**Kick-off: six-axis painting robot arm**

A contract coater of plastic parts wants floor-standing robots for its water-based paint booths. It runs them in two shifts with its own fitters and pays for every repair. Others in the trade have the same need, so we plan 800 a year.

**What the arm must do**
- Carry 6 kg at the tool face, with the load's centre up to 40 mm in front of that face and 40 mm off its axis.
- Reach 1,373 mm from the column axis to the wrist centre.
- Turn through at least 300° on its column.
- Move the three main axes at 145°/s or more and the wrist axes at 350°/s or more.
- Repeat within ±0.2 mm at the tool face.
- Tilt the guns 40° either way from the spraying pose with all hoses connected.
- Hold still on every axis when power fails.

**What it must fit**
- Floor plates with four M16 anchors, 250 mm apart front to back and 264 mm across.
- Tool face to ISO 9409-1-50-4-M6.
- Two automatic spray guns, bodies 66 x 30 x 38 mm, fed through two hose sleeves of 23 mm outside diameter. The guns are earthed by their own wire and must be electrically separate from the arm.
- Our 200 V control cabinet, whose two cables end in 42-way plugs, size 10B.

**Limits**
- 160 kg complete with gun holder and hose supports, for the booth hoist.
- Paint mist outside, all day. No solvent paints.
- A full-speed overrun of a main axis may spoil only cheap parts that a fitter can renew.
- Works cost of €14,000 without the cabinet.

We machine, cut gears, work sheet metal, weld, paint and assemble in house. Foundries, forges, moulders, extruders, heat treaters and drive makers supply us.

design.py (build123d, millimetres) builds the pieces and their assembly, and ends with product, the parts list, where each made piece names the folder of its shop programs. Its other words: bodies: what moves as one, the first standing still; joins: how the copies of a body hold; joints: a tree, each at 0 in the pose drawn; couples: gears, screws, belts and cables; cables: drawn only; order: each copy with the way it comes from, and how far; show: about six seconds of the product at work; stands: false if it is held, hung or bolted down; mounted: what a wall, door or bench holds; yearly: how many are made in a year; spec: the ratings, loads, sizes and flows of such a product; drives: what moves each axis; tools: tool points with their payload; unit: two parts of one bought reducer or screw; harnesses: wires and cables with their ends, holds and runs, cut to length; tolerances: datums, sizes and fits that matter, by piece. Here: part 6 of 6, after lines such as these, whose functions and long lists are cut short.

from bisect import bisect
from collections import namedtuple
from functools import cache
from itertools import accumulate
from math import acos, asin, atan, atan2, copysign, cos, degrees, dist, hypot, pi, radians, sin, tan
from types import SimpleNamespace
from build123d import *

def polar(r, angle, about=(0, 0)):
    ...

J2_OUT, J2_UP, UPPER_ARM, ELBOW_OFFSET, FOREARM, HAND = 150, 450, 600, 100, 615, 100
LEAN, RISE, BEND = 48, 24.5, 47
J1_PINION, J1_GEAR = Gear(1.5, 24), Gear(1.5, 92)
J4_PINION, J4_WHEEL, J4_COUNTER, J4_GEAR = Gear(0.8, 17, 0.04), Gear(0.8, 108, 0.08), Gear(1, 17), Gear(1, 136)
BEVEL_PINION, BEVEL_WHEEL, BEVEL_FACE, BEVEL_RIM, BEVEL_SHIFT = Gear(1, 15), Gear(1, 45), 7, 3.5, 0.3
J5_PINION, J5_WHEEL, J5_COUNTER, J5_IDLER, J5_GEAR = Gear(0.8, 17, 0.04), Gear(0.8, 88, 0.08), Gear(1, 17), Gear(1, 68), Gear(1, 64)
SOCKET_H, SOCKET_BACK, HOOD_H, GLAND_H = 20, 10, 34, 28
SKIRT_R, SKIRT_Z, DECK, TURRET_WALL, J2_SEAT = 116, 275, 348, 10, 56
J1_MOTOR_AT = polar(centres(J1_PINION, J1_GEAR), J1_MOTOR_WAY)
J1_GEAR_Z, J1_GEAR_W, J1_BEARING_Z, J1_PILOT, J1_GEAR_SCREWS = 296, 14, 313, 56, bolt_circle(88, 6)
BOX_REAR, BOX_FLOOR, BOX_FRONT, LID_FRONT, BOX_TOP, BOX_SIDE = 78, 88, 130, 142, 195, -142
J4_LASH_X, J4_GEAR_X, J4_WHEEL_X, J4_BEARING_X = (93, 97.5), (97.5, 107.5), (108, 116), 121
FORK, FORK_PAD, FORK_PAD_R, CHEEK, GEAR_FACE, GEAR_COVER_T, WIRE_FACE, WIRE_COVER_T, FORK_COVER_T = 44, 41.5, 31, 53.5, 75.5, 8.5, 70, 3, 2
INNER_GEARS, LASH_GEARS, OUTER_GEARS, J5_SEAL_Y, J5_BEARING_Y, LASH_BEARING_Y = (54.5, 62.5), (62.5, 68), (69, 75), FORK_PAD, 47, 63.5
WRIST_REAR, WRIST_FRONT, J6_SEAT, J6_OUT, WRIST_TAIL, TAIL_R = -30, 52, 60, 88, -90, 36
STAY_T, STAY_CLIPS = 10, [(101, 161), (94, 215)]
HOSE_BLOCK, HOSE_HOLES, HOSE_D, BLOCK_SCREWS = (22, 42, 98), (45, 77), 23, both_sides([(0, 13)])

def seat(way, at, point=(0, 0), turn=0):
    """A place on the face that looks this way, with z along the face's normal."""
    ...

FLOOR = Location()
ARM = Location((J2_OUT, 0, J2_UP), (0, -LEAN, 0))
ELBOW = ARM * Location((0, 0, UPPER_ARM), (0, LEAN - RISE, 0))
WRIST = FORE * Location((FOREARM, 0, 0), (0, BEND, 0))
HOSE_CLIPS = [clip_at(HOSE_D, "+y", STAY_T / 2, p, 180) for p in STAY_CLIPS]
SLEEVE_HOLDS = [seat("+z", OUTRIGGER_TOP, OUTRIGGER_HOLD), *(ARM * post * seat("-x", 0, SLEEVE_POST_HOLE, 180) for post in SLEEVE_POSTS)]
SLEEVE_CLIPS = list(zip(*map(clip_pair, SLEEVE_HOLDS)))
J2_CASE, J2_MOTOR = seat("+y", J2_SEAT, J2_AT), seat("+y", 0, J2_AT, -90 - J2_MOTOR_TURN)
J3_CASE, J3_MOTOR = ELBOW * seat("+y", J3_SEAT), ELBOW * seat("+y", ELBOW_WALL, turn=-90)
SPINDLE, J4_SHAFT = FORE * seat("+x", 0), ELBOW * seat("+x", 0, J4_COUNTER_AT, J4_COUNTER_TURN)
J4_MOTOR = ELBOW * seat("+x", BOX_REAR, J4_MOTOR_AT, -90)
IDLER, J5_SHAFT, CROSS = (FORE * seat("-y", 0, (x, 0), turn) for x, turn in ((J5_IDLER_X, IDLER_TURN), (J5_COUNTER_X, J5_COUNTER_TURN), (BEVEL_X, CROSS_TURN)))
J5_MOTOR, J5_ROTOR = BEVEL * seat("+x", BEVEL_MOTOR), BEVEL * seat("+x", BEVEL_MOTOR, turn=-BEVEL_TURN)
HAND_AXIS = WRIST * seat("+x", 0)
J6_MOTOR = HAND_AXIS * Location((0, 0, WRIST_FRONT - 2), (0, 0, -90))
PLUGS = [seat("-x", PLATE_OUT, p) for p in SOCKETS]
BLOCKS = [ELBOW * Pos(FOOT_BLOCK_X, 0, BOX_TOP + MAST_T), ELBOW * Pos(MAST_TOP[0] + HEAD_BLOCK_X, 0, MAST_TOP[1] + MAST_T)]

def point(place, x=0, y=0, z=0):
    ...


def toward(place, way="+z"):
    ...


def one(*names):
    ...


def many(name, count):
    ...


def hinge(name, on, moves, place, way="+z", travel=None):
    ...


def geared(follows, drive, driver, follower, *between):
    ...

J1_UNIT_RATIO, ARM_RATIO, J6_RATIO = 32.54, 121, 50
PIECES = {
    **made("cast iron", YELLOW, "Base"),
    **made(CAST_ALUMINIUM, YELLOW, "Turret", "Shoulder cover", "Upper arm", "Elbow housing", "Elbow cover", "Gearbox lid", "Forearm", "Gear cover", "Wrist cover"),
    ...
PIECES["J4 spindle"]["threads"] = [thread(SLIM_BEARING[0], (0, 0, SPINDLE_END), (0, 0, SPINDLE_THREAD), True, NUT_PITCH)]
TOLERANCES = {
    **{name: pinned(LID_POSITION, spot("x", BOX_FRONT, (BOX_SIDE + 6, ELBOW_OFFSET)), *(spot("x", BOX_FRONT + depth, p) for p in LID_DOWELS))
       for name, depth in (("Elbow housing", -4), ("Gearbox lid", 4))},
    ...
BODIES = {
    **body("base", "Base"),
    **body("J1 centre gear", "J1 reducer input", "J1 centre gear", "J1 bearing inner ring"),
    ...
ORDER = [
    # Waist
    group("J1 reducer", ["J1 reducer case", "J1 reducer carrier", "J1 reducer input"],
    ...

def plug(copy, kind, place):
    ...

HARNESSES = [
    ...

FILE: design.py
    *({"name": f"{name} cable",
       "ends": {"hood": plug(f"{name} socket", "heavy-duty 42", place * Pos(0, 0, SOCKET_H + HOOD_H + GLAND_H)) | {"drawn": f"{name} plug-1", "amps": 10, "keyed": "pins and sleeves"},
                "cabinet": {"by": "open", "at": way[-1], "out": [-0.6, 1, 0]}},
       "runs": [["hood", length, *way[:-1], "cabinet"]], "cables": [{"kind": kind, "d": d, "from": "hood", "to": "cabinet", "amps": amps}]}
      for name, place, kind, d, amps, length, way in (
          ("Power", PLUGS[0], "black motor power cable", 17, 7.5, 275, [[-312, -34, 62], [-312, -84, 14], [-255, -180, 9]]),
          ("Signal", PLUGS[1], "black encoder cable", 13, 0.6, 305, [[-288, -42, 134], [-286, -74, 66], [-258, -112, 12], [-215, -180, 7]]))),
]


def passing(name, link, *stations):
    """Stations (x, y, z, slope) of a hose on a body."""
    return [[name, point(link, *at), toward(link * Rot(0, -slope, 0), "+x")] for *at, slope in stations]


FLOOR_LOOPS = [[(-200, 420, 115), (-270, 570, 115), (-385, 610, 205), (-425, 495, 295)], [(-176, 431, 115), (-246, 581, 115), (-396, 634, 205), (-449, 484, 295)]]  # x, y, heading


def paint_sleeve(level, behind, rising, arch, elbow):
    eyes = [["elbow", point(block, z=HOSE_HOLES[level]), toward(ELBOW, "+x")] for block in BLOCKS]
    deck, *posts = ([link, point(clip), toward(face, "+x")] for link, clip, face in zip(("turret", "upper arm", "upper arm"), SLEEVE_CLIPS[level], SLEEVE_HOLDS))
    floor = [["base", [x, y, HOSE_D / 2], [*polar(1, way), 0]] for x, y, way in FLOOR_LOOPS[level]]
    y = deck[1][1]
    return {"d": HOSE_D, "finish": "#69727f rubber", "through": [
        *floor, *passing("turret", FLOOR, (-230, y + 10, 240, 75)), deck, *passing("turret", FLOOR, (90, y, 315, 0)),
        *passing("upper arm", ARM, (-8, y, -54, 42), (10, y, 90, 98)), *posts,
        *passing("elbow", ELBOW, *behind), eyes[0], *passing("elbow", ELBOW, *rising), eyes[1], *passing("elbow", ELBOW, *arch),
        *passing("hand", WRIST, elbow), ["hand", point(WRIST * HOSE_CLIPS[level], z=-8), toward(WRIST, "+x")]]}


# Two sleeves bring the paint lines up the back of the arm and over the mast, to the hose stay; three return lines loop back there.
PAINT_LINES = [
    paint_sleeve(0, [(-110, 231, -10, 150), (-195, 160, 75, 95), (-145, 55, 152, 62), (-60, 6, 232, 25)], [(183, 0, 352, 39), (390, 0, 486, 18)],
                 [(640, 0, 484, -35), (703, 0, 330, -95)], (-38, 14, 138, -15)),
    paint_sleeve(1, [(-125, 268, -5, 150), (-225, 170, 85, 95), (-178, 45, 170, 58), (-70, 5, 258, 22)], [(165, 0, 372, 39), (380, 0, 516, 19)],
                 [(668, 0, 508, -32), (753, 0, 345, -87)], (-6, 14, 196, -10)),
    *({"d": 6, "finish": colour, "through": passing("hand", WRIST, (STAY_CLIPS[0][0], y, STAY_CLIPS[0][1], 0), (176 + k, y, 218, 80), (113, y, 263 + 2 * k, 180), (36 - k, y, 207, 225))}
      for colour, y, k in (("#3f7fc4 plastic", 13, 2), ("#3f7fc4 plastic", 19, -3), ("white plastic", 24, 7))),
]

product = {
    "name": "Six-axis painting robot",
    "yearly": 800,
    "pieces": PIECES,
    "tolerances": TOLERANCES,
    "bodies": BODIES,
    "joins": [["Mast-1", "Mast foot-1", "weld"], ["Mast-1", "Mast head-1", "weld"],
              ["Power plug-1", "Power socket-1", "snap"], ["Signal plug-1", "Signal socket-1", "snap"],  # hinged levers lock the hoods
              *([*one(a, b), "press"] for a, b in (
                  ("J1 bearing inner ring", "J1 centre gear"), ("J1 lip seal", "Turret"), ("J4 lip seal", "Gearbox lid"), ("J4 roller bearing inner ring", "J4 spindle"),
                  ("J4 wheel", "J4 countershaft"), ("J5 wheel", "J5 countershaft"), ("Idler bearing outer ring", "J5 idler"), ("Idler pin", "Forearm"),
                  ("J4 shaft bearing inner ring-2", "J4 countershaft"), ("J5 shaft bearing inner ring-2", "J5 countershaft"),
                  ("Cross shaft bearing inner ring-1", "Bevel stub"), ("Bevel stub", "Bevel wheel"), ("Tool dowel", "Tool flange"),
                  ("J4 rear lip seal", "Elbow housing"), ("Stop post", "Gear cover"), ("J5 buffer", "Stop post"), ("Trunnion bush", "Trunnion"),
                  ("Lash idler bearing outer ring", "J5 lash idler"), ("Lash idler bearing inner ring", "Idler pin"),
                  *zip(many("J3 buffer", 2), many("Stop pin", 2)),
                  ("Idler bearing inner ring", "Idler pin"), ("Grommet", "Connector plate"))),
              *([copy, f"{on}-1", "press"] for name, on in (
                  ("Lid dowel", "Elbow housing"), ("Gear cover dowel", "Forearm"), ("Bevel housing dowel", "Forearm"), ("J5 lip seal", "Forearm"), ("Stop pin", "Upper arm"))
                for copy in many(name, 2)),
              ["Shoulder cover seal-1", "Shoulder cover-1", "glue"], ["Elbow cover seal-1", "Elbow cover-1", "glue"],
              *([a, b, "clamp"] for a, b in zip(many("Hose clip", 2), many("Sleeve cuff", 2)))],
    # The ranges are the controller's; the buffered stops of J1 to J3 and J5 stand 0.5 to 3.5 degrees beyond them.
    # J4 to J6 have the bare robot's ranges: with hoses and stay fitted, the program keeps within about 45 degrees of this pose
    "joints": [
        hinge("J1", "base", "turret", Pos(0, 0, SKIRT_Z), "+z", (-170, 170)),
        hinge("J2", "turret", "upper arm", J2_CASE, "+z", (LEAN - 90, LEAN + 160)),
        hinge("J3", "upper arm", "elbow", J3_CASE, "-z", (LEAN - RISE - 75, LEAN - RISE + 175)),
        hinge("J4", "elbow", "forearm", SPINDLE * Pos(0, 0, J4_BEARING_X), "+z", (-200, 200)),
        hinge("J5", "forearm", "wrist", WRIST, "-y", (BEND - 140, BEND + 140)),
        hinge("J6", "wrist", "hand", HAND_AXIS * Pos(0, 0, J6_OUT), "+z", (-450, 450)),
        *(hinge(name, on, name, place) for name, on, place in (
            ("J1 centre gear", "turret", Pos(0, 0, J1_BEARING_Z)), ("J1 rotor", "turret", seat("+z", DECK, J1_MOTOR_AT)), ("J2 rotor", "turret", J2_MOTOR),
            ("J3 rotor", "elbow", J3_MOTOR), ("J4 countershaft", "elbow", J4_SHAFT * Pos(0, 0, BOX_FLOOR)), ("J4 rotor", "elbow", J4_MOTOR),
            ("J5 idler", "forearm", IDLER * Pos(0, 0, CHEEK)), ("J5 countershaft", "forearm", J5_SHAFT * Pos(0, 0, CHEEK)), ("J5 cross shaft", "forearm", CROSS),
            ("J5 lash idler", "forearm", IDLER * Pos(0, 0, LASH_BEARING_Y)), ("J5 rotor", "forearm", J5_MOTOR), ("J6 rotor", "wrist", J6_MOTOR)))],

    "couples": [
        *({"follows": follows, "drive": drive, "ratio": ratio, "between": one(a, b), "unit": True} for follows, drive, ratio, a, b in (
            ("J1 centre gear", "J1", -J1_UNIT_RATIO, "J1 reducer input", "J1 reducer carrier"), ("J2 rotor", "J2", ARM_RATIO, "J2 reducer input", "J2 reducer carrier"),
            ("J3 rotor", "J3", ARM_RATIO, "J3 reducer input", "J3 reducer carrier"), ("J6 rotor", "J6", -J6_RATIO, "J6 wave generator", "J6 flexspline"))),
        geared("J1 rotor", "J1 centre gear", J1_GEAR, J1_PINION, "J1 pinion", "J1 centre gear"),
        geared("J4 countershaft", "J4", J4_GEAR, J4_COUNTER, "J4 countershaft", "J4 gear"),
        geared("J4 rotor", "J4 countershaft", J4_WHEEL, J4_PINION, "J4 pinion", "J4 wheel"),
        geared("J5 idler", "J5", J5_GEAR, J5_IDLER, "J5 idler", "J5 gear"),
        geared("J5 lash idler", "J5", J5_GEAR, J5_IDLER, "J5 lash idler", "J5 lash gear"),
        geared("J5 countershaft", "J5 idler", J5_IDLER, J5_COUNTER, "J5 countershaft", "J5 idler"),
        geared("J5 cross shaft", "J5 countershaft", J5_WHEEL, J5_PINION, "J5 cross shaft", "J5 wheel"),
        geared("J5 rotor", "J5 cross shaft", BEVEL_WHEEL, BEVEL_PINION, "Bevel pinion", "Bevel wheel") | {"ratio": BEVEL_WHEEL.teeth / BEVEL_PINION.teeth}],
    # Each rating is the lesser of what the motor gives through its gearing and what the reducer bears; J5 is limited by its countershaft bearings.
    "drives": [{"joint": axis, "by": one(f"{axis} motor", f"{axis} rotor"), "rated": rated, "peak": peak, "speed": speed, "brake": True} for axis, rated, peak, speed in (
        ("J1", 440, 1200, 165), ("J2", 412, 1029, 165), ("J3", 167, 412, 175), ("J4", 30, 85, 400), ("J5", 18, 36, 400), ("J6", 11, 32, 520))],
    "tools": [{"on": "Tool flange-1", "at": point(WRIST, HAND), "payload_kg": 6}],
    "order": ORDER,
    "harnesses": HARNESSES,
    "cables": PAINT_LINES,
    "show": [
        {"move": {"J1": -85, "J2": 55, "J3": 25, "J4": 20, "J5": -15, "J6": -25}, "seconds": 1.4},
        {"move": {"J1": 0, "J2": 75, "J3": 35, "J4": 0, "J5": -25, "J6": 0}, "seconds": 1.2},
        {"move": {"J1": 86, "J2": 55, "J3": 25, "J4": -20, "J5": -15, "J6": 25}, "seconds": 1.2},
        {"move": {"J1": -30, "J2": 65, "J3": 10, "J4": 25, "J5": 30, "J6": -20}, "seconds": 1.4},
        {"move": {"J1": 0, "J2": 0, "J3": 0, "J4": 0, "J5": 0, "J6": 0}, "seconds": 1}],
    "stands": False, "mounted": ["Base-1"],
    "spec": {"grams": 141000, "mates": [["Tool flange-1", "PCD 50"]]},
}
